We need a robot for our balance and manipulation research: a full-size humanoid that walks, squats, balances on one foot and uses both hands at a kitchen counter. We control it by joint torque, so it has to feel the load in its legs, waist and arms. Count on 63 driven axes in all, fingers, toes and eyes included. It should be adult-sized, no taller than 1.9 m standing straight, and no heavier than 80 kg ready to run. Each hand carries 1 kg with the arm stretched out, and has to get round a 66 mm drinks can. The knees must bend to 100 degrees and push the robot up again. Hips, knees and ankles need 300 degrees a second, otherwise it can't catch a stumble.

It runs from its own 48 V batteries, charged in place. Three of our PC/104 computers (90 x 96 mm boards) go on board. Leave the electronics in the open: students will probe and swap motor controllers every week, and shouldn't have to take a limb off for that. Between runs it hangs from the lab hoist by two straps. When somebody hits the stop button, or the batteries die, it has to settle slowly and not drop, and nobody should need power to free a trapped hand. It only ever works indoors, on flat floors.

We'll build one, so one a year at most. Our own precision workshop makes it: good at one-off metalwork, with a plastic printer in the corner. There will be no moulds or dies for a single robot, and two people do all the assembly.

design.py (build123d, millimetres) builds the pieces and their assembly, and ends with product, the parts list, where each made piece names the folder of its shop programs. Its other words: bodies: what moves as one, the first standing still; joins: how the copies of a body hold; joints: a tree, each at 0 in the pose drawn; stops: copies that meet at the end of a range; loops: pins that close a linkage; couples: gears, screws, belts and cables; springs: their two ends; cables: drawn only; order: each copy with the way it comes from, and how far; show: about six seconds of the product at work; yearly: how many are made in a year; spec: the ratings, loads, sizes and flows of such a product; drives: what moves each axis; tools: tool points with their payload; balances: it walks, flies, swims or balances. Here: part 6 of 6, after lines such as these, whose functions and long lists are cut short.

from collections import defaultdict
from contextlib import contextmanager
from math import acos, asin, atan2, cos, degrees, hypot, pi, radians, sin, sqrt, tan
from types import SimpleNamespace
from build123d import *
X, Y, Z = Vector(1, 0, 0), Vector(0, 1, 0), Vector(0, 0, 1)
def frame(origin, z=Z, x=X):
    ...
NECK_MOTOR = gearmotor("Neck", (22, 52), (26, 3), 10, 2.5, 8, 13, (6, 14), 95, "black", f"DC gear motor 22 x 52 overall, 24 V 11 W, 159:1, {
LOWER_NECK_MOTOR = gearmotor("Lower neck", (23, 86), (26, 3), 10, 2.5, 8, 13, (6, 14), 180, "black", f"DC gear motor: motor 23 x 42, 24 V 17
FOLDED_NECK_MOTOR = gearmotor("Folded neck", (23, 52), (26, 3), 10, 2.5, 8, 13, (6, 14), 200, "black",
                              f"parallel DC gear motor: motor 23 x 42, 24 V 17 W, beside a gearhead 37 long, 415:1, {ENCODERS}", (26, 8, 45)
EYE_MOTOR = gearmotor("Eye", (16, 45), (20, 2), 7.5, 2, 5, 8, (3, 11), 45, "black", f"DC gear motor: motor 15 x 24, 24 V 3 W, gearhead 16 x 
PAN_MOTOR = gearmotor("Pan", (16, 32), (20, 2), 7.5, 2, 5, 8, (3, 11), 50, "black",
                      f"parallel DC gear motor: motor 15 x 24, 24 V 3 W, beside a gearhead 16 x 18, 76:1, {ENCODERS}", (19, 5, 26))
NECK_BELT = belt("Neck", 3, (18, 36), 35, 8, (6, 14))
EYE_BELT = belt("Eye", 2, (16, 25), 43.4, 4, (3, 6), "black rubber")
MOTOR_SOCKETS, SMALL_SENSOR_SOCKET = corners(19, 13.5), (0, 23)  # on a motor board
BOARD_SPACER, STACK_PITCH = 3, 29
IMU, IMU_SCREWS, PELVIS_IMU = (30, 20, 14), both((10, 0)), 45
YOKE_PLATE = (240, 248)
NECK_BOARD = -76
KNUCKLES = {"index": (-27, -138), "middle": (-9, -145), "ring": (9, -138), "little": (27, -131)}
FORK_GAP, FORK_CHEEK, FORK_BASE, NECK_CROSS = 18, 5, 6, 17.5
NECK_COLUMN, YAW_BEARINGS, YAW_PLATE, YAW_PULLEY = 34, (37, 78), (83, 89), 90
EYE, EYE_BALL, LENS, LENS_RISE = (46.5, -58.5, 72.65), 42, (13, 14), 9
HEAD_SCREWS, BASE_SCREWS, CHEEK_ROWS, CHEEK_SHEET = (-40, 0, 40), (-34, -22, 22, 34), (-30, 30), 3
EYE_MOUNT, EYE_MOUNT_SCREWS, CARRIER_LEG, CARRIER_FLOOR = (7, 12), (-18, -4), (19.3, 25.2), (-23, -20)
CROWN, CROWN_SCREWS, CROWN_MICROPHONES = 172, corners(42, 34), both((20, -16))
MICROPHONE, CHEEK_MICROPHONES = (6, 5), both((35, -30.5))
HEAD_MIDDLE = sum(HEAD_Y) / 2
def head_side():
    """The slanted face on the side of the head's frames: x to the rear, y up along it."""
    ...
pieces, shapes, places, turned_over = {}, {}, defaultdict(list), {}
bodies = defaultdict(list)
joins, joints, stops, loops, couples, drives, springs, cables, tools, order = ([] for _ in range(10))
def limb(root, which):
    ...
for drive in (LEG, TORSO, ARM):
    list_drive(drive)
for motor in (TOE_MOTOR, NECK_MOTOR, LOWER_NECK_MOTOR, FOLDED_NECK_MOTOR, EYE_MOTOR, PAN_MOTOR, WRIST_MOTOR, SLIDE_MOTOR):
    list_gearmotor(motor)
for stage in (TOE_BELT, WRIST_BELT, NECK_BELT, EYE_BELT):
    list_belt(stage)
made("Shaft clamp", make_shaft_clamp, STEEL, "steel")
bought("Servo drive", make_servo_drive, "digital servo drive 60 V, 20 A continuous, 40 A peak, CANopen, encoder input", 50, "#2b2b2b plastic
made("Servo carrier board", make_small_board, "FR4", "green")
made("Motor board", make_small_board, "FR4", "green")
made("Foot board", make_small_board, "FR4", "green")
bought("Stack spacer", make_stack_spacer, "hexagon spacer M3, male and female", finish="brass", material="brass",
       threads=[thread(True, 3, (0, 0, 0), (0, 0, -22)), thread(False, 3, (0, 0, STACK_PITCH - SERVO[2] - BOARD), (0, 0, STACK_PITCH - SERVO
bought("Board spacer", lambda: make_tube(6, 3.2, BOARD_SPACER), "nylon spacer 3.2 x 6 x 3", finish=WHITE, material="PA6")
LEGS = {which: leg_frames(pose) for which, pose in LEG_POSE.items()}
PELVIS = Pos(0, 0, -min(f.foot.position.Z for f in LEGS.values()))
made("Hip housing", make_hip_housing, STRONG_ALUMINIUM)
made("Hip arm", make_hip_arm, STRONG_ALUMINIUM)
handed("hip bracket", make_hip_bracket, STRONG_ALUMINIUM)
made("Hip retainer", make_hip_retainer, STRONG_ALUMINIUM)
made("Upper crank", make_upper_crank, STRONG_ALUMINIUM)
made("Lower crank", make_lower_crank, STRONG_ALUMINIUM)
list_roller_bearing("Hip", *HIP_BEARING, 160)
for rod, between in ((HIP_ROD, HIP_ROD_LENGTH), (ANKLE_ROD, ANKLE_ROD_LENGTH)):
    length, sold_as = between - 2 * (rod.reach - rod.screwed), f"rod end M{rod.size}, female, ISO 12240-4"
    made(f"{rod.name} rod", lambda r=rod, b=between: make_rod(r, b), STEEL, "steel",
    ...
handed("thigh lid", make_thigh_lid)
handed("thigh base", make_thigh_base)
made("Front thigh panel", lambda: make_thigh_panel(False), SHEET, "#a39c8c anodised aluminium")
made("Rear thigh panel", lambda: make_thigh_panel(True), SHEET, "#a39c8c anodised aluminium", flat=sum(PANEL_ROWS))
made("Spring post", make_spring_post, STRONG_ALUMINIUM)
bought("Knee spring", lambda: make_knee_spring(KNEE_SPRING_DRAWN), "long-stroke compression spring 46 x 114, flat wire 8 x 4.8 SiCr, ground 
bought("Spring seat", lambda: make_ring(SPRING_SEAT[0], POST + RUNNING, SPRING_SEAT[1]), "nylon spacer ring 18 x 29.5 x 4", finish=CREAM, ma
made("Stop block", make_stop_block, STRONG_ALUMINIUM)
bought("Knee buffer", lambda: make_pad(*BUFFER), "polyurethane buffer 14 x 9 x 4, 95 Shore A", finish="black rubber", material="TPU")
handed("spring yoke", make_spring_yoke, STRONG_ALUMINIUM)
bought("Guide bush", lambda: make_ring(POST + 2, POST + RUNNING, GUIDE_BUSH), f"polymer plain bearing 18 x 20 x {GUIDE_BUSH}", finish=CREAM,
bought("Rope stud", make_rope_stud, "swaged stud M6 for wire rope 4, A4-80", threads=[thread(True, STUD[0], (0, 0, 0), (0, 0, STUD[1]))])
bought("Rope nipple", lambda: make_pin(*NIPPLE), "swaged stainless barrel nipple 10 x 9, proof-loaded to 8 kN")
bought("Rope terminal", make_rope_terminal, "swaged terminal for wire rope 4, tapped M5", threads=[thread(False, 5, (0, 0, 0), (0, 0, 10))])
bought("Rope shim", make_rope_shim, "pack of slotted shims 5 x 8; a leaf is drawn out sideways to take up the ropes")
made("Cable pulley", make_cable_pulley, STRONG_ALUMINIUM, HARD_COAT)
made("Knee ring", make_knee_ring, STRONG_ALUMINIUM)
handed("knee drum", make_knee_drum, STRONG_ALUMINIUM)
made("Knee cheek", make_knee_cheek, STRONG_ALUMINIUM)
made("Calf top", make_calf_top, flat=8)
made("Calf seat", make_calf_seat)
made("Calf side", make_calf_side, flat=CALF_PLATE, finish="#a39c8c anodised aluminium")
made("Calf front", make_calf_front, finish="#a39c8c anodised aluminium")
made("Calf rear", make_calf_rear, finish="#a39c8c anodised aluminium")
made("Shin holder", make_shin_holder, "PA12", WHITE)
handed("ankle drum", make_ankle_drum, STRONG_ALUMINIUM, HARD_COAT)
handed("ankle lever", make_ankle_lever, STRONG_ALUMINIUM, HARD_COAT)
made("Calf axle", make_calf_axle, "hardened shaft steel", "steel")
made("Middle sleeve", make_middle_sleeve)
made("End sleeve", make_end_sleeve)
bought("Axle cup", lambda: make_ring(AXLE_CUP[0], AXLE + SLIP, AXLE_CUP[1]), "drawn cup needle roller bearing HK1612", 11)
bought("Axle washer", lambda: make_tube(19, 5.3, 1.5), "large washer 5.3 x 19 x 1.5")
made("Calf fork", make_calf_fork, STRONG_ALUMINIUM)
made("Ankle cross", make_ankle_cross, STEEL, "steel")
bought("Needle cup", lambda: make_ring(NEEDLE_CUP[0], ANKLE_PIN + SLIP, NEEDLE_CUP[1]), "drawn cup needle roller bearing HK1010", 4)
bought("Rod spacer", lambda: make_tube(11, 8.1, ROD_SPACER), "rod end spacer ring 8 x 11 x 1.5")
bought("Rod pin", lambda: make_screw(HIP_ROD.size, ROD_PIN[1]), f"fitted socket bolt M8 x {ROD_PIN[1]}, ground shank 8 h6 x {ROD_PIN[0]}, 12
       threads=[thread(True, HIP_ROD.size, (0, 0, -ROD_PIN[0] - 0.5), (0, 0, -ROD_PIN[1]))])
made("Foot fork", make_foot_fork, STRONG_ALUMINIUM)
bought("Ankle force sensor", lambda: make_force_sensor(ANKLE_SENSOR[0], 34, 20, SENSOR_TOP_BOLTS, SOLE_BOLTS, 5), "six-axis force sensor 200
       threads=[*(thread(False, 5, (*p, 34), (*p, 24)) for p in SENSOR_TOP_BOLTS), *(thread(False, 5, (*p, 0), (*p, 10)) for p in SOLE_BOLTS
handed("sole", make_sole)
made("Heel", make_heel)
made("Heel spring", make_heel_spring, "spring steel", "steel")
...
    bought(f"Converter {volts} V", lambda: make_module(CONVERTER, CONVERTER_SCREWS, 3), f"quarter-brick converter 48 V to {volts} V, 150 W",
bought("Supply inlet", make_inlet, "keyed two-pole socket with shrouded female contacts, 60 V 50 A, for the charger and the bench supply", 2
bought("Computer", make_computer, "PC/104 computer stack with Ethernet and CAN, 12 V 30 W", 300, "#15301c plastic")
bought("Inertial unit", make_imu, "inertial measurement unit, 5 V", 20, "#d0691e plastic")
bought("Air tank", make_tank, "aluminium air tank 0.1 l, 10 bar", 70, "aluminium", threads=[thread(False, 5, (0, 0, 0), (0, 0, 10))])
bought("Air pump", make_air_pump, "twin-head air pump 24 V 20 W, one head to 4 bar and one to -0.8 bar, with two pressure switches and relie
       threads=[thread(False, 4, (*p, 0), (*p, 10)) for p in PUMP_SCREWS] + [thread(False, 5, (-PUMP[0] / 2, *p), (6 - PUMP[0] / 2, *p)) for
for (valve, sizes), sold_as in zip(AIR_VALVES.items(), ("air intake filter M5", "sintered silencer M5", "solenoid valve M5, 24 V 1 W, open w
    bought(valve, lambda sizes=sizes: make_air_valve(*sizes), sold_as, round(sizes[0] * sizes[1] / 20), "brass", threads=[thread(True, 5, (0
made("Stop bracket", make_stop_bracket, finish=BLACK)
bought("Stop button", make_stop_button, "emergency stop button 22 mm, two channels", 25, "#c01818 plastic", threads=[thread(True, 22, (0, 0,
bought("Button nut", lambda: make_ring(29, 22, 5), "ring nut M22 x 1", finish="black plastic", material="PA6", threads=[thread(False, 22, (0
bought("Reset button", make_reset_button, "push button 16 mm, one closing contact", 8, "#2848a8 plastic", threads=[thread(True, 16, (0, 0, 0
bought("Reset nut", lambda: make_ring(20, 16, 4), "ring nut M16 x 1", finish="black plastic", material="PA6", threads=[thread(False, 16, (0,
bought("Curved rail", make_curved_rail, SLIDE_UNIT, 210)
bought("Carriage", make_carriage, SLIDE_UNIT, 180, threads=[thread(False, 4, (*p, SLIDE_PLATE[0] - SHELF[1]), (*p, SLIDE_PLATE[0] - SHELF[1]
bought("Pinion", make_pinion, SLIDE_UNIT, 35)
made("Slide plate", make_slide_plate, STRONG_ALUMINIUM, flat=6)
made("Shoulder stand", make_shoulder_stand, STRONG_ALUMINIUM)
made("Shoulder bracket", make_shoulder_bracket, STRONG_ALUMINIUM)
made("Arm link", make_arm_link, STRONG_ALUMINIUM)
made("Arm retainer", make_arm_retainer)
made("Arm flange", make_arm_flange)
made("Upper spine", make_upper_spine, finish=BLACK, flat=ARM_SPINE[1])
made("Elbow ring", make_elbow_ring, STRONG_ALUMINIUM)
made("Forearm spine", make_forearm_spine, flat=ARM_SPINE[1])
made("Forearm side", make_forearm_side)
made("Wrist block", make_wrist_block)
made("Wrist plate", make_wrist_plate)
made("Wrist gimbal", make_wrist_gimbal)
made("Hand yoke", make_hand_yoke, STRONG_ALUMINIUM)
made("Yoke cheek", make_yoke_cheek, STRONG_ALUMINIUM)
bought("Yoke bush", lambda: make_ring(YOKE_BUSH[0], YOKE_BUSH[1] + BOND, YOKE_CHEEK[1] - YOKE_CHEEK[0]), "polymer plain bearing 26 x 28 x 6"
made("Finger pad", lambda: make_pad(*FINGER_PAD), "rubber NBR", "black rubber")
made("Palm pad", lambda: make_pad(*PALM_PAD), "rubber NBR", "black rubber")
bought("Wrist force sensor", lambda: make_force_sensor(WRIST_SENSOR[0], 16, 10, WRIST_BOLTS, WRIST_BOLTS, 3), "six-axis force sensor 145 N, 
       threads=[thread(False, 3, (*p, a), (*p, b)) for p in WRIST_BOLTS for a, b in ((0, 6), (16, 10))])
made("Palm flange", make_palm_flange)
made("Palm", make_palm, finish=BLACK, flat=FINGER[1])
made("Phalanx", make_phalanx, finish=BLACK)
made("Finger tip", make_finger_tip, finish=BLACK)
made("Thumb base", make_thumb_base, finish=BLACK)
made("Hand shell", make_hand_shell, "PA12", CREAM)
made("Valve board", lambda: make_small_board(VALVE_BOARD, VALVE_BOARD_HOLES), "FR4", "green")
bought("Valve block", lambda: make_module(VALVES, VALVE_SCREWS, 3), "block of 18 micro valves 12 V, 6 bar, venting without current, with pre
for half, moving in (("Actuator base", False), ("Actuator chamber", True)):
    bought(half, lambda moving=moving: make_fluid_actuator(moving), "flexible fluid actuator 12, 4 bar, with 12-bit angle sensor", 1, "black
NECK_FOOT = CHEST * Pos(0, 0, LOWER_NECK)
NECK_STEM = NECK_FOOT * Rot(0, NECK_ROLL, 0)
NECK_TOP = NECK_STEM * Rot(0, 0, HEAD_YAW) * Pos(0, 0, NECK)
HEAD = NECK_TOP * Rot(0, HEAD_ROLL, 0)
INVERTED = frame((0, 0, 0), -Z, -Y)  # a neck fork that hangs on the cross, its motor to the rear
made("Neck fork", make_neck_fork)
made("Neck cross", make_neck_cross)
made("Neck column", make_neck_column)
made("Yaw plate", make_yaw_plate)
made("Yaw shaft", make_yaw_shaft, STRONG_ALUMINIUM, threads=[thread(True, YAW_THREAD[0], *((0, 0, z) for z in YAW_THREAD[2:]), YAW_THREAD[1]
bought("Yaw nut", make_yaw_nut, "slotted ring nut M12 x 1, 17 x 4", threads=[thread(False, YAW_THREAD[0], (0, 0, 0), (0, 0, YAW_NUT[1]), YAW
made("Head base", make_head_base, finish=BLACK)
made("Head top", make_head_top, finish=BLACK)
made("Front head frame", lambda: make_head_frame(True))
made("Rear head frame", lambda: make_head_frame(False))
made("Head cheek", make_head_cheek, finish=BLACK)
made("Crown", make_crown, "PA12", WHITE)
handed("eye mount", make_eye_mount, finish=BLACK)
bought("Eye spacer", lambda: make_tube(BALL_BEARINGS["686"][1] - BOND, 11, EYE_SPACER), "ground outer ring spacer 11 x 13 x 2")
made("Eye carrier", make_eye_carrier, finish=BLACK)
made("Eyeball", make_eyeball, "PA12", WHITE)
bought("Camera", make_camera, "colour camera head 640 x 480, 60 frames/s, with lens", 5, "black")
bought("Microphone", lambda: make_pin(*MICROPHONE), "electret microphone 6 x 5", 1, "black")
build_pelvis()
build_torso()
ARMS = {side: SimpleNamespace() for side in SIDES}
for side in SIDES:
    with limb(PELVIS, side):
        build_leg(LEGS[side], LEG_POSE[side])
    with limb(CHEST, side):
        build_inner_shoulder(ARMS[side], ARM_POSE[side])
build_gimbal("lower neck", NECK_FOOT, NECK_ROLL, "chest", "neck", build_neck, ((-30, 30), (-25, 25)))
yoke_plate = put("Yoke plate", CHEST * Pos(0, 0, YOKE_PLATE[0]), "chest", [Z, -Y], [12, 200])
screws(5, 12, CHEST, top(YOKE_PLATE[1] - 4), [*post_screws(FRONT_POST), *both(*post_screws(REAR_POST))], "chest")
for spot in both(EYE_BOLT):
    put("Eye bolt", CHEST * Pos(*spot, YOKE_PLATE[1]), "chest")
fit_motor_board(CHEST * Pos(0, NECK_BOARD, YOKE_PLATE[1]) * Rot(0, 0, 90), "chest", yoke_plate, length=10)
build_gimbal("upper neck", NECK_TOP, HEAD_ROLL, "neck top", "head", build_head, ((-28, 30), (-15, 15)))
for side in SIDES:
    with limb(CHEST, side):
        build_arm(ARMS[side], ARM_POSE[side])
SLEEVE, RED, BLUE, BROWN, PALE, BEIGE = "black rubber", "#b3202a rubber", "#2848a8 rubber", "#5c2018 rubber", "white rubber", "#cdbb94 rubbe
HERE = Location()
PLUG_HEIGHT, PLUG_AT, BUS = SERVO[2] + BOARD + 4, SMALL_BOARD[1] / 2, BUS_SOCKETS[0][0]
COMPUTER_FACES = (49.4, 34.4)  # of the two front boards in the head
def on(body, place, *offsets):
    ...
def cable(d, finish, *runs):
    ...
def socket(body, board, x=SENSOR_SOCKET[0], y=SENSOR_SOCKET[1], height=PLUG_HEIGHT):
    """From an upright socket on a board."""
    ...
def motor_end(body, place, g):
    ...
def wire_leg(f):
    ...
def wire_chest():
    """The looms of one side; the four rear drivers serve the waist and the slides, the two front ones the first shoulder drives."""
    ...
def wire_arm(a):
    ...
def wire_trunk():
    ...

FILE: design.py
def wire_head():
    board = CHEST * Pos(0, NECK_BOARD, YOKE_PLATE[1] + BOARD_SPACER) * Rot(0, 0, 90)
    mount_at = frame((-FORK_GAP - FORK_CHEEK, 0, 0), X, Z)
    cable(5, RED, on("chest", CHEST, (-16, 64, 72), (-20, 30, 100), (-4, -40, 108), (0, -45, 130), (8, -66, 150), (28, -70, 200), (40, -88, 226), (52, -92, 246), (42, -78, 258)), on("chest", board, (0, -PLUG_AT, 6)))
    cable(3, BLUE, socket("chest", board, *MOTOR_SOCKETS[0], 7), on("chest", CHEST, (-40, -44, 268)), on("chest", NECK_FOOT, (-46, 0, 28), (-34, 22, 22), (-30, FOLDED_NECK_MOTOR.folded[0], FOLDED_NECK_MOTOR.case[0] / 2)))
    cable(2, SLEEVE, socket("chest", board, *SMALL_SENSOR_SOCKET, 6), socket("chest", board, *MOTOR_SOCKETS[0], 7)[1:])
    cable(3, SLEEVE, socket("chest", board, *MOTOR_SOCKETS[2], 7), on("chest", CHEST, (34, -40, 268), (40, 30, 262), (22, 84, 250), (16, 118, 242)), motor_end("neck", NECK_STEM * INVERTED * mount_at, LOWER_NECK_MOTOR))
    cable(3, SLEEVE, socket("chest", board, *MOTOR_SOCKETS[3], 7), on("neck", NECK_STEM, (24, -22, 40), (28, 14, 30), (14, NECK_BELT.between, 17), (0, NECK_BELT.between, 22), (0, NECK_BELT.between, YAW_PLATE[0] - NECK_MOTOR.case[1])))
    cable(6, SLEEVE, on("chest", CHEST, (6, 70, 68), (4, 52, 96), (0, 40, 118), (0, 32, 166), (-22, 16, 192), (-33, -12, 213), (-35, -22, 238)), on("neck", NECK_STEM, (-30, -14, 36), (-26, 14, 70)),
          on("neck top", NECK_TOP, (-36, 20, -36), (-52, 28, -6)), on("head", HEAD, (-38, 24, 26), (-36, 20, 44), (-30, 26, 52)))
    cable(5, "#1d4650 rubber", on("head", HEAD, (-71, 42, 81), (-84, 20, 60), (-94, 4, 42)), on("neck top", NECK_TOP, (-108, -2, 18)), motor_end("neck top", NECK_TOP * mount_at, NECK_MOTOR))
    cable(3, SLEEVE, on("head", HEAD, (71, 42, 81), (77, 48, 60), (62, 62, 22), (24, 84, 8)), motor_end("head", HEAD * INVERTED * mount_at, NECK_MOTOR))
    cable(2, SLEEVE, on("head", HEAD, (IMU[0] / 2, 9, 143), (24, 14, 138), (20, 30, 124)))
    for side in SIDES:
        with limb(HEAD, side):
            (x, y, z), board = EYE, head_side() * Pos(0, 0, CHEEK_SHEET + BOARD_SPACER)
            cable(2, SLEEVE, socket("/head", board, *SMALL_SENSOR_SOCKET, 6), socket("/head", board, *MOTOR_SOCKETS[1], 7)[1:])
            cable(4, SLEEVE, on("/head", HERE, (30, 26, 52), (42, 18, 48), (62, 20, 48)), on("/head", board, (0, -PLUG_AT - 6, 6), (0, -PLUG_AT, 6)))
            cable(2, SLEEVE, socket("/head", board, *MOTOR_SOCKETS[1], 7), on("/head", HERE, (62, -12, 98), (54, -13, 90), (EYE_MOUNT[1] + EYE_MOTOR.case[1] - 4, y + EYE_BELT.between, z + EYE_MOTOR.case[0] / 2 - 1)))
            cable(2, SLEEVE, socket("/head", board, *MOTOR_SOCKETS[3], 7), on("/head", HERE, (74, -16, 64), (72, -34, 48)),
                  on("eye carrier", Pos(x, y, z + CARRIER_FLOOR[0]), (10, 15, -7), (-12, 15, -6), (-PAN_MOTOR.folded[0], PAN_MOTOR.case[0] / 2, -4)))
            for s in (1, -1):
                cable(4, BEIGE, on("eye", Pos(*EYE), (0, -3, 4 * s), (0, 21, 3 * s)), on("/head", HERE, (44 + 2 * s, -29, 86), (38 + 2 * s, -22, 110), (28 + 2 * s, 0, 122), (24 + 2 * s, 28, 108)))
            for spot in CROWN_MICROPHONES[:1]:
                cable(1.5, SLEEVE, on("/head", Pos(spot[0], HEAD_MIDDLE + spot[1]), (0, 0, CROWN - 2.5), (0, 12, 162), (0, 24, 152), (0, 22, 138)), on("/head", HERE, (spot[0], COMPUTER_FACES[1], 130)))
            for spot, face in zip(CHEEK_MICROPHONES, COMPUTER_FACES):
                cable(1.5, SLEEVE, on("/head", head_side() * Pos(*spot), (0, 0, -1), (0, 0, -6)), on("/head", HERE, (47, face - 7, 66), (45, face, 70)))


for side in SIDES:
    with limb(PELVIS, side):
        wire_leg(LEGS[side])
    with limb(CHEST, side):
        wire_chest()
        wire_arm(ARMS[side])
wire_trunk()
wire_head()

if __name__ == "__main__":
    def copies(name):
        shape = shapes[name]()
        return [place * shape for place in places[name]]

    assembly = Compound(children=[
        *copies("Leg bearing housing"),  # Leg bearing housing
        *copies("Leg spoke wheel"),  # Leg spoke wheel
        *copies("Leg motor plate"),  # Leg motor plate
        *copies("Leg finned housing"),  # Leg finned housing
        *copies("Leg rear cover"),  # Leg rear cover
        *copies("Leg sensor cap"),  # Leg sensor cap
        *copies("Leg ring nut"),  # Leg ring nut
        *copies("Leg rotor shaft"),  # Leg rotor shaft
        *copies("Leg centre tube"),  # Leg centre tube
        *copies("Leg encoder board"),  # Leg encoder board
        *copies("Leg roller bearing outer"),  # Leg roller bearing outer
        *copies("Leg roller bearing inner"),  # Leg roller bearing inner
        *copies("Leg circular spline"),  # Leg circular spline
        *copies("Leg flexspline"),  # Leg flexspline
        *copies("Leg wave generator"),  # Leg wave generator
        *copies("Leg stator"),  # Leg stator
        *copies("Leg rotor"),  # Leg rotor
        *copies("Leg motor magnet"),  # Leg motor magnet
        *copies("Leg output magnet"),  # Leg output magnet
        *copies("Wave spring 37"),  # Wave spring 37
        *copies("Tube bush 15"),  # Tube bush 15
        *copies("Torso bearing housing"),  # Torso bearing housing
        *copies("Torso spoke wheel"),  # Torso spoke wheel
        *copies("Torso motor plate"),  # Torso motor plate
        *copies("Torso finned housing"),  # Torso finned housing
        *copies("Torso rear cover"),  # Torso rear cover
        *copies("Torso sensor cap"),  # Torso sensor cap
        *copies("Torso ring nut"),  # Torso ring nut
        *copies("Torso rotor shaft"),  # Torso rotor shaft
        *copies("Torso centre tube"),  # Torso centre tube
        *copies("Torso encoder board"),  # Torso encoder board
        *copies("Torso roller bearing outer"),  # Torso roller bearing outer
        *copies("Torso roller bearing inner"),  # Torso roller bearing inner
        *copies("Torso circular spline"),  # Torso circular spline
        *copies("Torso flexspline"),  # Torso flexspline
        *copies("Torso wave generator"),  # Torso wave generator
        *copies("Torso stator"),  # Torso stator
        *copies("Torso rotor"),  # Torso rotor
        *copies("Torso motor magnet"),  # Torso motor magnet
        *copies("Torso output magnet"),  # Torso output magnet
        *copies("Arm bearing housing"),  # Arm bearing housing
        *copies("Arm torque shaft"),  # Arm torque shaft
        *copies("Arm bearing sleeve"),  # Arm bearing sleeve
        *copies("Arm motor housing"),  # Arm motor housing
        *copies("Arm rear cover"),  # Arm rear cover
        *copies("Arm end cap"),  # Arm end cap
        *copies("Arm ring nut"),  # Arm ring nut
        *copies("Arm rotor shaft"),  # Arm rotor shaft
        *copies("Arm centre tube"),  # Arm centre tube
        *copies("Arm encoder board"),  # Arm encoder board
        *copies("Arm roller bearing outer"),  # Arm roller bearing outer
        *copies("Arm roller bearing inner"),  # Arm roller bearing inner
        *copies("Arm circular spline"),  # Arm circular spline
        *copies("Arm flexspline"),  # Arm flexspline
        *copies("Arm wave generator"),  # Arm wave generator
        *copies("Arm stator"),  # Arm stator
        *copies("Arm rotor"),  # Arm rotor
        *copies("Arm motor magnet"),  # Arm motor magnet
        *copies("Arm output magnet"),  # Arm output magnet
        *copies("Wave spring 23"),  # Wave spring 23
        *copies("Tube bush 8"),  # Tube bush 8
        *copies("Toe motor"),  # Toe motor
        *copies("Toe motor shaft"),  # Toe motor shaft
        *copies("Neck motor"),  # Neck motor
        *copies("Neck motor shaft"),  # Neck motor shaft
        *copies("Lower neck motor"),  # Lower neck motor
        *copies("Lower neck motor shaft"),  # Lower neck motor shaft
        *copies("Folded neck motor"),  # Folded neck motor
        *copies("Folded neck motor shaft"),  # Folded neck motor shaft
        *copies("Eye motor"),  # Eye motor
        *copies("Eye motor shaft"),  # Eye motor shaft
        *copies("Pan motor"),  # Pan motor
        *copies("Pan motor shaft"),  # Pan motor shaft
        *copies("Wrist motor"),  # Wrist motor
        *copies("Wrist motor shaft"),  # Wrist motor shaft
        *copies("Slide motor"),  # Slide motor
        *copies("Slide motor shaft"),  # Slide motor shaft
        *copies("Toe belt"),  # Toe belt
        *copies("Toe motor pulley"),  # Toe motor pulley
        *copies("Toe joint pulley"),  # Toe joint pulley
        *copies("Wrist belt"),  # Wrist belt
        *copies("Wrist motor pulley"),  # Wrist motor pulley
        *copies("Wrist joint pulley"),  # Wrist joint pulley
        *copies("Neck belt"),  # Neck belt
        *copies("Neck motor pulley"),  # Neck motor pulley
        *copies("Neck joint pulley"),  # Neck joint pulley
        *copies("Eye belt"),  # Eye belt
        *copies("Eye motor pulley"),  # Eye motor pulley
        *copies("Eye joint pulley"),  # Eye joint pulley
        *copies("Shaft clamp"),  # Shaft clamp
        *copies("Servo drive"),  # Servo drive
        *copies("Servo carrier board"),  # Servo carrier board
        *copies("Motor board"),  # Motor board
        *copies("Foot board"),  # Foot board
        *copies("Stack spacer"),  # Stack spacer
        *copies("Board spacer"),  # Board spacer
        *copies("Hip housing"),  # Hip housing
        *copies("Hip arm"),  # Hip arm
        *copies("Left hip bracket"),  # Left hip bracket
        *copies("Right hip bracket"),  # Right hip bracket
        *copies("Hip retainer"),  # Hip retainer
        *copies("Upper crank"),  # Upper crank
        *copies("Lower crank"),  # Lower crank
        *copies("Hip roller bearing outer"),  # Hip roller bearing outer
        *copies("Hip roller bearing inner"),  # Hip roller bearing inner
        *copies("Hip rod"),  # Hip rod
        *copies("Hip rod end"),  # Hip rod end
        *copies("Hip rod ball"),  # Hip rod ball
        *copies("Ankle rod"),  # Ankle rod
        *copies("Ankle rod end"),  # Ankle rod end
        *copies("Ankle rod ball"),  # Ankle rod ball
        *copies("Left thigh lid"),  # Left thigh lid
        *copies("Right thigh lid"),  # Right thigh lid
        *copies("Left thigh base"),  # Left thigh base
        *copies("Right thigh base"),  # Right thigh base
        *copies("Front thigh panel"),  # Front thigh panel
        *copies("Rear thigh panel"),  # Rear thigh panel
        *copies("Spring post"),  # Spring post
        *copies("Knee spring"),  # Knee spring
        *copies("Spring seat"),  # Spring seat
        *copies("Stop block"),  # Stop block
        *copies("Knee buffer"),  # Knee buffer
        *copies("Left spring yoke"),  # Left spring yoke
        *copies("Right spring yoke"),  # Right spring yoke
        *copies("Guide bush"),  # Guide bush
        *copies("Rope stud"),  # Rope stud
        *copies("Rope nipple"),  # Rope nipple
        *copies("Rope terminal"),  # Rope terminal
        *copies("Rope shim"),  # Rope shim
        *copies("Cable pulley"),  # Cable pulley
        *copies("Knee ring"),  # Knee ring
        *copies("Left knee drum"),  # Left knee drum
        *copies("Right knee drum"),  # Right knee drum
        *copies("Knee cheek"),  # Knee cheek
        *copies("Calf top"),  # Calf top
        *copies("Calf seat"),  # Calf seat
        *copies("Calf side"),  # Calf side
        *copies("Calf front"),  # Calf front
        *copies("Calf rear"),  # Calf rear
        *copies("Shin holder"),  # Shin holder
        *copies("Left ankle drum"),  # Left ankle drum
        *copies("Right ankle drum"),  # Right ankle drum
        *copies("Left ankle lever"),  # Left ankle lever
        *copies("Right ankle lever"),  # Right ankle lever
        *copies("Calf axle"),  # Calf axle
        *copies("Middle sleeve"),  # Middle sleeve
        *copies("End sleeve"),  # End sleeve
        *copies("Axle cup"),  # Axle cup
        *copies("Axle washer"),  # Axle washer
        *copies("Calf fork"),  # Calf fork
        *copies("Ankle cross"),  # Ankle cross
        *copies("Needle cup"),  # Needle cup
        *copies("Rod spacer"),  # Rod spacer
        *copies("Rod pin"),  # Rod pin
        *copies("Foot fork"),  # Foot fork
        *copies("Ankle force sensor"),  # Ankle force sensor
        *copies("Left sole"),  # Left sole
        *copies("Right sole"),  # Right sole
        *copies("Heel"),  # Heel
        *copies("Heel spring"),  # Heel spring
        *copies("Sole load cell"),  # Sole load cell
        *copies("Cell ring"),  # Cell ring
        *copies("Left big toe"),  # Left big toe
        *copies("Right big toe"),  # Right big toe
        *copies("Left outer toe"),  # Left outer toe
        *copies("Right outer toe"),  # Right outer toe
        *copies("Toe motor plate"),  # Toe motor plate
        *copies("Toe spacer"),  # Toe spacer
        *copies("Toe stay"),  # Toe stay
        *copies("Toe bush"),  # Toe bush
        *copies("Big toe shaft"),  # Big toe shaft
        *copies("Outer toe shaft"),  # Outer toe shaft
        *copies("Toe block"),  # Toe block
        *copies("Cardan yoke"),  # Cardan yoke
        *copies("Cardan cross"),  # Cardan cross
        *copies("Foot tray"),  # Foot tray
        *copies("Pelvis plate"),  # Pelvis plate
        *copies("Hip seat"),  # Hip seat
        *copies("Pelvis bridge"),  # Pelvis bridge
        *copies("Waist column"),  # Waist column
        *copies("Waist base"),  # Waist base
        *copies("Driven upright"),  # Driven upright
        *copies("Bearing upright"),  # Bearing upright
        *copies("Waist drum"),  # Waist drum
        *copies("Waist ring"),  # Waist ring
        *copies("Waist cradle"),  # Waist cradle
        *copies("Waist cheek"),  # Waist cheek
        *copies("Chest floor"),  # Chest floor
        *copies("Chest shelf"),  # Chest shelf
        *copies("Chest front"),  # Chest front
        *copies("Chest rear"),  # Chest rear
        *copies("Chest side"),  # Chest side
        *copies("Front post"),  # Front post
        *copies("Rear post"),  # Rear post
        *copies("Neck post"),  # Neck post
        *copies("Yoke plate"),  # Yoke plate
        *copies("Shoulder cover"),  # Shoulder cover
        *copies("Eye bolt"),  # Eye bolt
        *copies("Battery"),  # Battery
        *copies("Power unit"),  # Power unit
        *copies("Contactor"),  # Contactor
        *copies("Brake contactor"),  # Brake contactor
        *copies("Brake resistor"),  # Brake resistor
        *copies("Main switch"),  # Main switch
        *copies("Charge diode"),  # Charge diode
        *copies("Safety relay"),  # Safety relay
        *copies("Fuse block"),  # Fuse block
        *copies("Converter 24 V"),  # Converter 24 V
        *copies("Converter 12 V"),  # Converter 12 V
        *copies("Supply inlet"),  # Supply inlet
        *copies("Computer"),  # Computer
        *copies("Inertial unit"),  # Inertial unit
        *copies("Air tank"),  # Air tank
        *copies("Air pump"),  # Air pump
        *copies("Intake filter"),  # Intake filter
        *copies("Exhaust silencer"),  # Exhaust silencer
        *copies("Dump valve"),  # Dump valve
        *copies("Stop bracket"),  # Stop bracket
        *copies("Stop button"),  # Stop button
        *copies("Button nut"),  # Button nut
        *copies("Reset button"),  # Reset button
        *copies("Reset nut"),  # Reset nut
        *copies("Curved rail"),  # Curved rail
        *copies("Carriage"),  # Carriage
        *copies("Pinion"),  # Pinion
        *copies("Slide plate"),  # Slide plate
        *copies("Shoulder stand"),  # Shoulder stand
        *copies("Shoulder bracket"),  # Shoulder bracket
        *copies("Arm link"),  # Arm link
        *copies("Arm retainer"),  # Arm retainer
        *copies("Arm flange"),  # Arm flange
        *copies("Upper spine"),  # Upper spine
        *copies("Elbow ring"),  # Elbow ring
        *copies("Forearm spine"),  # Forearm spine
        *copies("Forearm side"),  # Forearm side
        *copies("Wrist block"),  # Wrist block
        *copies("Wrist plate"),  # Wrist plate
        *copies("Wrist gimbal"),  # Wrist gimbal
        *copies("Hand yoke"),  # Hand yoke
        *copies("Yoke cheek"),  # Yoke cheek
        *copies("Yoke bush"),  # Yoke bush
        *copies("Finger pad"),  # Finger pad
        *copies("Palm pad"),  # Palm pad
        *copies("Wrist force sensor"),  # Wrist force sensor
        *copies("Palm flange"),  # Palm flange
        *copies("Palm"),  # Palm
        *copies("Phalanx"),  # Phalanx
        *copies("Finger tip"),  # Finger tip
        *copies("Thumb base"),  # Thumb base
        *copies("Hand shell"),  # Hand shell
        *copies("Valve board"),  # Valve board
        *copies("Valve block"),  # Valve block
        *copies("Actuator base"),  # Actuator base
        *copies("Actuator chamber"),  # Actuator chamber
        *copies("Neck fork"),  # Neck fork
        *copies("Neck cross"),  # Neck cross
        *copies("Neck column"),  # Neck column
        *copies("Yaw plate"),  # Yaw plate
        *copies("Yaw shaft"),  # Yaw shaft
        *copies("Yaw nut"),  # Yaw nut
        *copies("Head base"),  # Head base
        *copies("Head top"),  # Head top
        *copies("Front head frame"),  # Front head frame
        *copies("Rear head frame"),  # Rear head frame
        *copies("Head cheek"),  # Head cheek
        *copies("Crown"),  # Crown
        *copies("Left eye mount"),  # Left eye mount
        *copies("Right eye mount"),  # Right eye mount
        *copies("Eye spacer"),  # Eye spacer
        *copies("Eye carrier"),  # Eye carrier
        *copies("Eyeball"),  # Eyeball
        *copies("Camera"),  # Camera
        *copies("Microphone"),  # Microphone
        *copies("Screw M5x16"),  # Screw M5x16
        *copies("Screw M3x20"),  # Screw M3x20
        *copies("Screw M3x16"),  # Screw M3x16
        *copies("Bearing 6805 outer"),  # Bearing 6805 outer
        *copies("Bearing 6805 inner"),  # Bearing 6805 inner
        *copies("Screw M2.5x8"),  # Screw M2.5x8
        *copies("Screw M5x8"),  # Screw M5x8
        *copies("Screw M3x35"),  # Screw M3x35
        *copies("Screw M4x12"),  # Screw M4x12
        *copies("Screw M5x12"),  # Screw M5x12
        *copies("Screw M3x22"),  # Screw M3x22
        *copies("Screw M3x40"),  # Screw M3x40
        *copies("Screw M3x12"),  # Screw M3x12
        *copies("Screw M5x10"),  # Screw M5x10
        *copies("Cable bush 16"),  # Cable bush 16
        *copies("Pin 4x12"),  # Pin 4x12
        *copies("Screw M4x14"),  # Screw M4x14
        *copies("Pin 4x14"),  # Pin 4x14
        *copies("Screw M4x16"),  # Screw M4x16
        *copies("Cable bush 26"),  # Cable bush 26
        *copies("Screw M4x10"),  # Screw M4x10
        *copies("Screw M4x20"),  # Screw M4x20
        *copies("Screw M3x8"),  # Screw M3x8
        *copies("Screw M3x14"),  # Screw M3x14
        *copies("Cable bush 14"),  # Cable bush 14
        *copies("Screw M3x25"),  # Screw M3x25
        *copies("Screw M4x8"),  # Screw M4x8
        *copies("Screw M3x30"),  # Screw M3x30
        *copies("Pin 5x16"),  # Pin 5x16
        *copies("Cable bush 15"),  # Cable bush 15
        *copies("Pin 3x12"),  # Pin 3x12
        *copies("Nut M6"),  # Nut M6
        *copies("Screw M5x20"),  # Screw M5x20
        *copies("Screw M5x14"),  # Screw M5x14
        *copies("Pin 10x20"),  # Pin 10x20
        *copies("Pin 10x30"),  # Pin 10x30
        *copies("Screw M3x10"),  # Screw M3x10
        *copies("Pin 4x16"),  # Pin 4x16
        *copies("Screw M5x18"),  # Screw M5x18
        *copies("Nut M8"),  # Nut M8
        *copies("Pin 4x6"),  # Pin 4x6
        *copies("Screw M5x30"),  # Screw M5x30
        *copies("Pin 5x8"),  # Pin 5x8
        *copies("Screw M2x5"),  # Screw M2x5
        *copies("Pin 4x90"),  # Pin 4x90
        *copies("Set screw M4x4"),  # Set screw M4x4
        *copies("Bearing 696A outer"),  # Bearing 696A outer
        *copies("Bearing 696A inner"),  # Bearing 696A inner
        *copies("Bearing 688 outer"),  # Bearing 688 outer
        *copies("Bearing 688 inner"),  # Bearing 688 inner
        *copies("Pin 10x55"),  # Pin 10x55
        *copies("Pin 4x30"),  # Pin 4x30
        *copies("Screw M4x30"),  # Screw M4x30
        *copies("Bearing 6803 outer"),  # Bearing 6803 outer
        *copies("Bearing 6803 inner"),  # Bearing 6803 inner
        *copies("Bearing 6703 outer"),  # Bearing 6703 outer
        *copies("Bearing 6703 inner"),  # Bearing 6703 inner
        *copies("Screw M2x8"),  # Screw M2x8
        *copies("Screw M3x50"),  # Screw M3x50
        *copies("Bearing 686 outer"),  # Bearing 686 outer
        *copies("Bearing 686 inner"),  # Bearing 686 inner
        *copies("Pin 6x12"),  # Pin 6x12
        *copies("Bearing 6801 outer"),  # Bearing 6801 outer
        *copies("Bearing 6801 inner"),  # Bearing 6801 inner
        *copies("D-shaft 6x24"),  # D-shaft 6x24
        *copies("Screw M2.5x10"),  # Screw M2.5x10
        *copies("Screw M3x18"),  # Screw M3x18
        *copies("Screw M3x6"),  # Screw M3x6
        *copies("Screw M3x55"),  # Screw M3x55
        *copies("D-shaft 6x12"),  # D-shaft 6x12
        *copies("Set screw M4x6"),  # Set screw M4x6
        *copies("Cable bush 11"),  # Cable bush 11
        *copies("Pin 3x14"),  # Pin 3x14
        *copies("Screw M2.5x6"),  # Screw M2.5x6
        *copies("Screw M4x18"),  # Screw M4x18
        *copies("Cable bush 9"),  # Cable bush 9
    ])


def both_sides(**angles):
    return {f"{side} {joint.replace('_', ' ')}": angle for side in SIDES for joint, angle in angles.items()}


def grip(angle):
    return {f"{side} {finger} {k}": angle * k / 2 for side in SIDES for finger in KNUCKLES for k in (1, 2)}


product = {
    "name": "Research humanoid robot",
    "yearly": 1,
    "pieces": pieces, "bodies": dict(bodies), "joins": joins, "joints": joints, "stops": stops, "loops": loops, "couples": couples,
    "drives": drives, "tools": tools, "springs": springs,
    # Source: two batteries in parallel, 48 V, 60 A each, through the power unit's 100 A main fuse and the main switch, which cuts off everything else.
    # The inlet on the chest's side charges them in place, through the charge diode and a fuse of 40 A: its contacts are never live from within.
    # 48 V for the 30 servo drives (20 A, 40 A peak): through both contactors (16 mm2), then by a fuse and a loom for each branch. All cores are PTFE-covered.
    #   Each leg: 40 A, 6 mm2, spliced to a pair of 2.5 mm2 for each drive. Each arm: 15 A, 1.5 mm2. The chest's six drives: 25 A, 2.5 mm2.
    #   The controller keeps each branch's draw under its fuse. Phases: 1.5 mm2 in legs (11 A, 23 A peak) and waist, 0.5 mm2 in the arms.
    # 24 V, 6 A, from its converter behind the contactors (fuse 5 A), by 1.5 mm2 to the fuse block: each of two foot boards 2 A, of three motor boards 3 A (0.5 mm2),
    #   the air pump 2 A, the dump valve 1 A. The foot board feeds the force sensor's socket through a resettable fuse of 0.2 A.
    # 12 V, 12 A, from its converter ahead of the contactors (fuse 5 A), by 2.5 mm2 to the fuse block: each of three computers 4 A (0.75 mm2; the head's feeds the cameras),
    #   each of two valve boards 1 A (0.14 mm2).
    # 5 V: from the computers, for the two inertial units; made on each carrier board, 0.15 A for its joint's two encoders.
    # 3.3 V: made on each carrier, foot, motor and valve board, for its other sensors too.
    # Stop button: two channels to the safety relay (fuse 2 A), which drops both contactors, and with them 48 V and 24 V, and the enable line of every board.
    #   The valve boards cut their valves' supply, and the dump valve vents the pressure tank.
    # Braking needs no supply: at rest, the brake contactor lays the drives' bus on the brake resistor (4 mm2). Each motor that is driven backward feeds it
    #   through its drive's freewheel diodes, so the bus can't rise, and a leg joint under 90 N m sinks at about 20 degrees a second.
    # Start: only the reset button, with the stop released, lifts the brake contactor and closes the precharge relay; the other contactor follows after 0.5 s.
    # Hips 1 and 2: four servo drives on the pelvis plates. Hip 3, knee and both ankle drives: the stack of four in each thigh.
    # Waist and inner shoulders: four on the chest's rear. Shoulders 1: two on its front.
    # Shoulders 2 and 3 and elbow: three on each upper arm. Forearm turn and both wrist axes: three on each forearm.
    # One lead runs from each of these motors to its carrier board, with the phases, both encoders, the torque gauges and the PT1000.
    # The gauges' branch turns with the output: it comes back through the centre tube, and its slack turn at the rear takes the joint's range.
    # The motor encoder's A, B and Z go over the carrier board straight to the servo drive's feedback port.
    # Toe motor, ankle force sensor (24 V, CAN) and seven load cells: the foot's board, each by a lead and a socket of its own. The toes have no absolute encoder.
    # Lower neck and neck yaw motors: the board on the yoke plate. Upper neck and eye motors: the boards on the head, each lead with its encoder.
    # The absolute encoders of these nine axes are chained on their board's sensor socket.
    # Cameras, microphones and the head's inertial unit: the head's computer. The pelvis's inertial unit: the chest's computers, by the signal loom through the pitch axis.
    # Air: one head of the pump fills the pressure tank from the room, through the filter, to 4 bar; the other empties the vacuum tank, through the silencer,
    #   to -0.8 bar. Each works at a ratio of 5.
    # A hose runs from each tank to each hand's valve block, and one from there to each actuator.
    # The fingers' chained angle sensors and the wrist force sensor (12 V, CAN): a socket each on the valve board. There are no holding brakes or fans.
    # CAN runs from the computers in every loom, and each node has a quartz clock. The computers' card ends each bus with 120 ohm, and so do the foot and valve boards;
    #   on the last carrier or motor board of the other buses, a solder bridge is closed.
    # A loom or lead is drawn as one cable to one plug; it forks there, supply and phases to the terminal block, the rest to the sockets
    # Looms and hoses are tied to the links on both sides of each joint; the ties and plugs aren't drawn
    "cables": cables,
    "order": order,
    "balances": True,  # without power it folds, and hangs by its two eye bolts
    "spec": {"grams": 70000, "size": [None, None, 1700], "volts": 48},
    "show": [
        {"move": {**both_sides(shoulder_1=30, shoulder_2=12, elbow=65, inner_shoulder=-8, eye_tilt=15, thumb_opposition=70, thumb_1=-55, thumb_2=-10), "torso yaw": -8, "lower neck pitch": 18,
                  "upper neck pitch": 10, "neck yaw": -8}, "seconds": 1.5},
        {"move": {**both_sides(shoulder_1=40, shoulder_2=2, shoulder_3=4, elbow=50, inner_shoulder=8, forearm_turn=-25, wrist_bend=-20, wrist_tilt=15, thumb_1=-30, thumb_2=10), **grip(34),
                  "torso pitch": 14}, "seconds": 1.2},
        {"move": {**both_sides(shoulder_1=55, elbow=70, eye_tilt=0), "torso pitch": 0, "torso yaw": 25, "neck yaw": 25, "lower neck pitch": 0, "upper neck pitch": 0,
                  "lower neck roll": 6, "upper neck roll": -7, "left eye pan": 20, "right eye pan": -20,
                  "left hip 1": 8, "left hip 2": 22, "left hip 3": 28, "left knee": 55, "left ankle pitch": 10, "left ankle roll": 4, "left big toe": 25}, "seconds": 1.5},
        {"move": {"torso yaw": -30, "neck yaw": -35, "left eye pan": -20, "right eye pan": 20,
                  "left hip 1": 0, "left hip 2": 0, "left hip 3": 0, "left knee": 0, "left ankle pitch": 0, "left ankle roll": 0, "left big toe": 0}, "seconds": 1.2},
        {"move": {**grip(0), **both_sides(shoulder_1=25, shoulder_2=15, elbow=40, eye_pan=0), "torso yaw": 0, "neck yaw": 0,
                  "right hip 1": 8, "right hip 2": 22, "right hip 3": 28, "right knee": 55, "right ankle pitch": 10, "right ankle roll": 4, "right big toe": 25}, "seconds": 1.5},
    ],
}
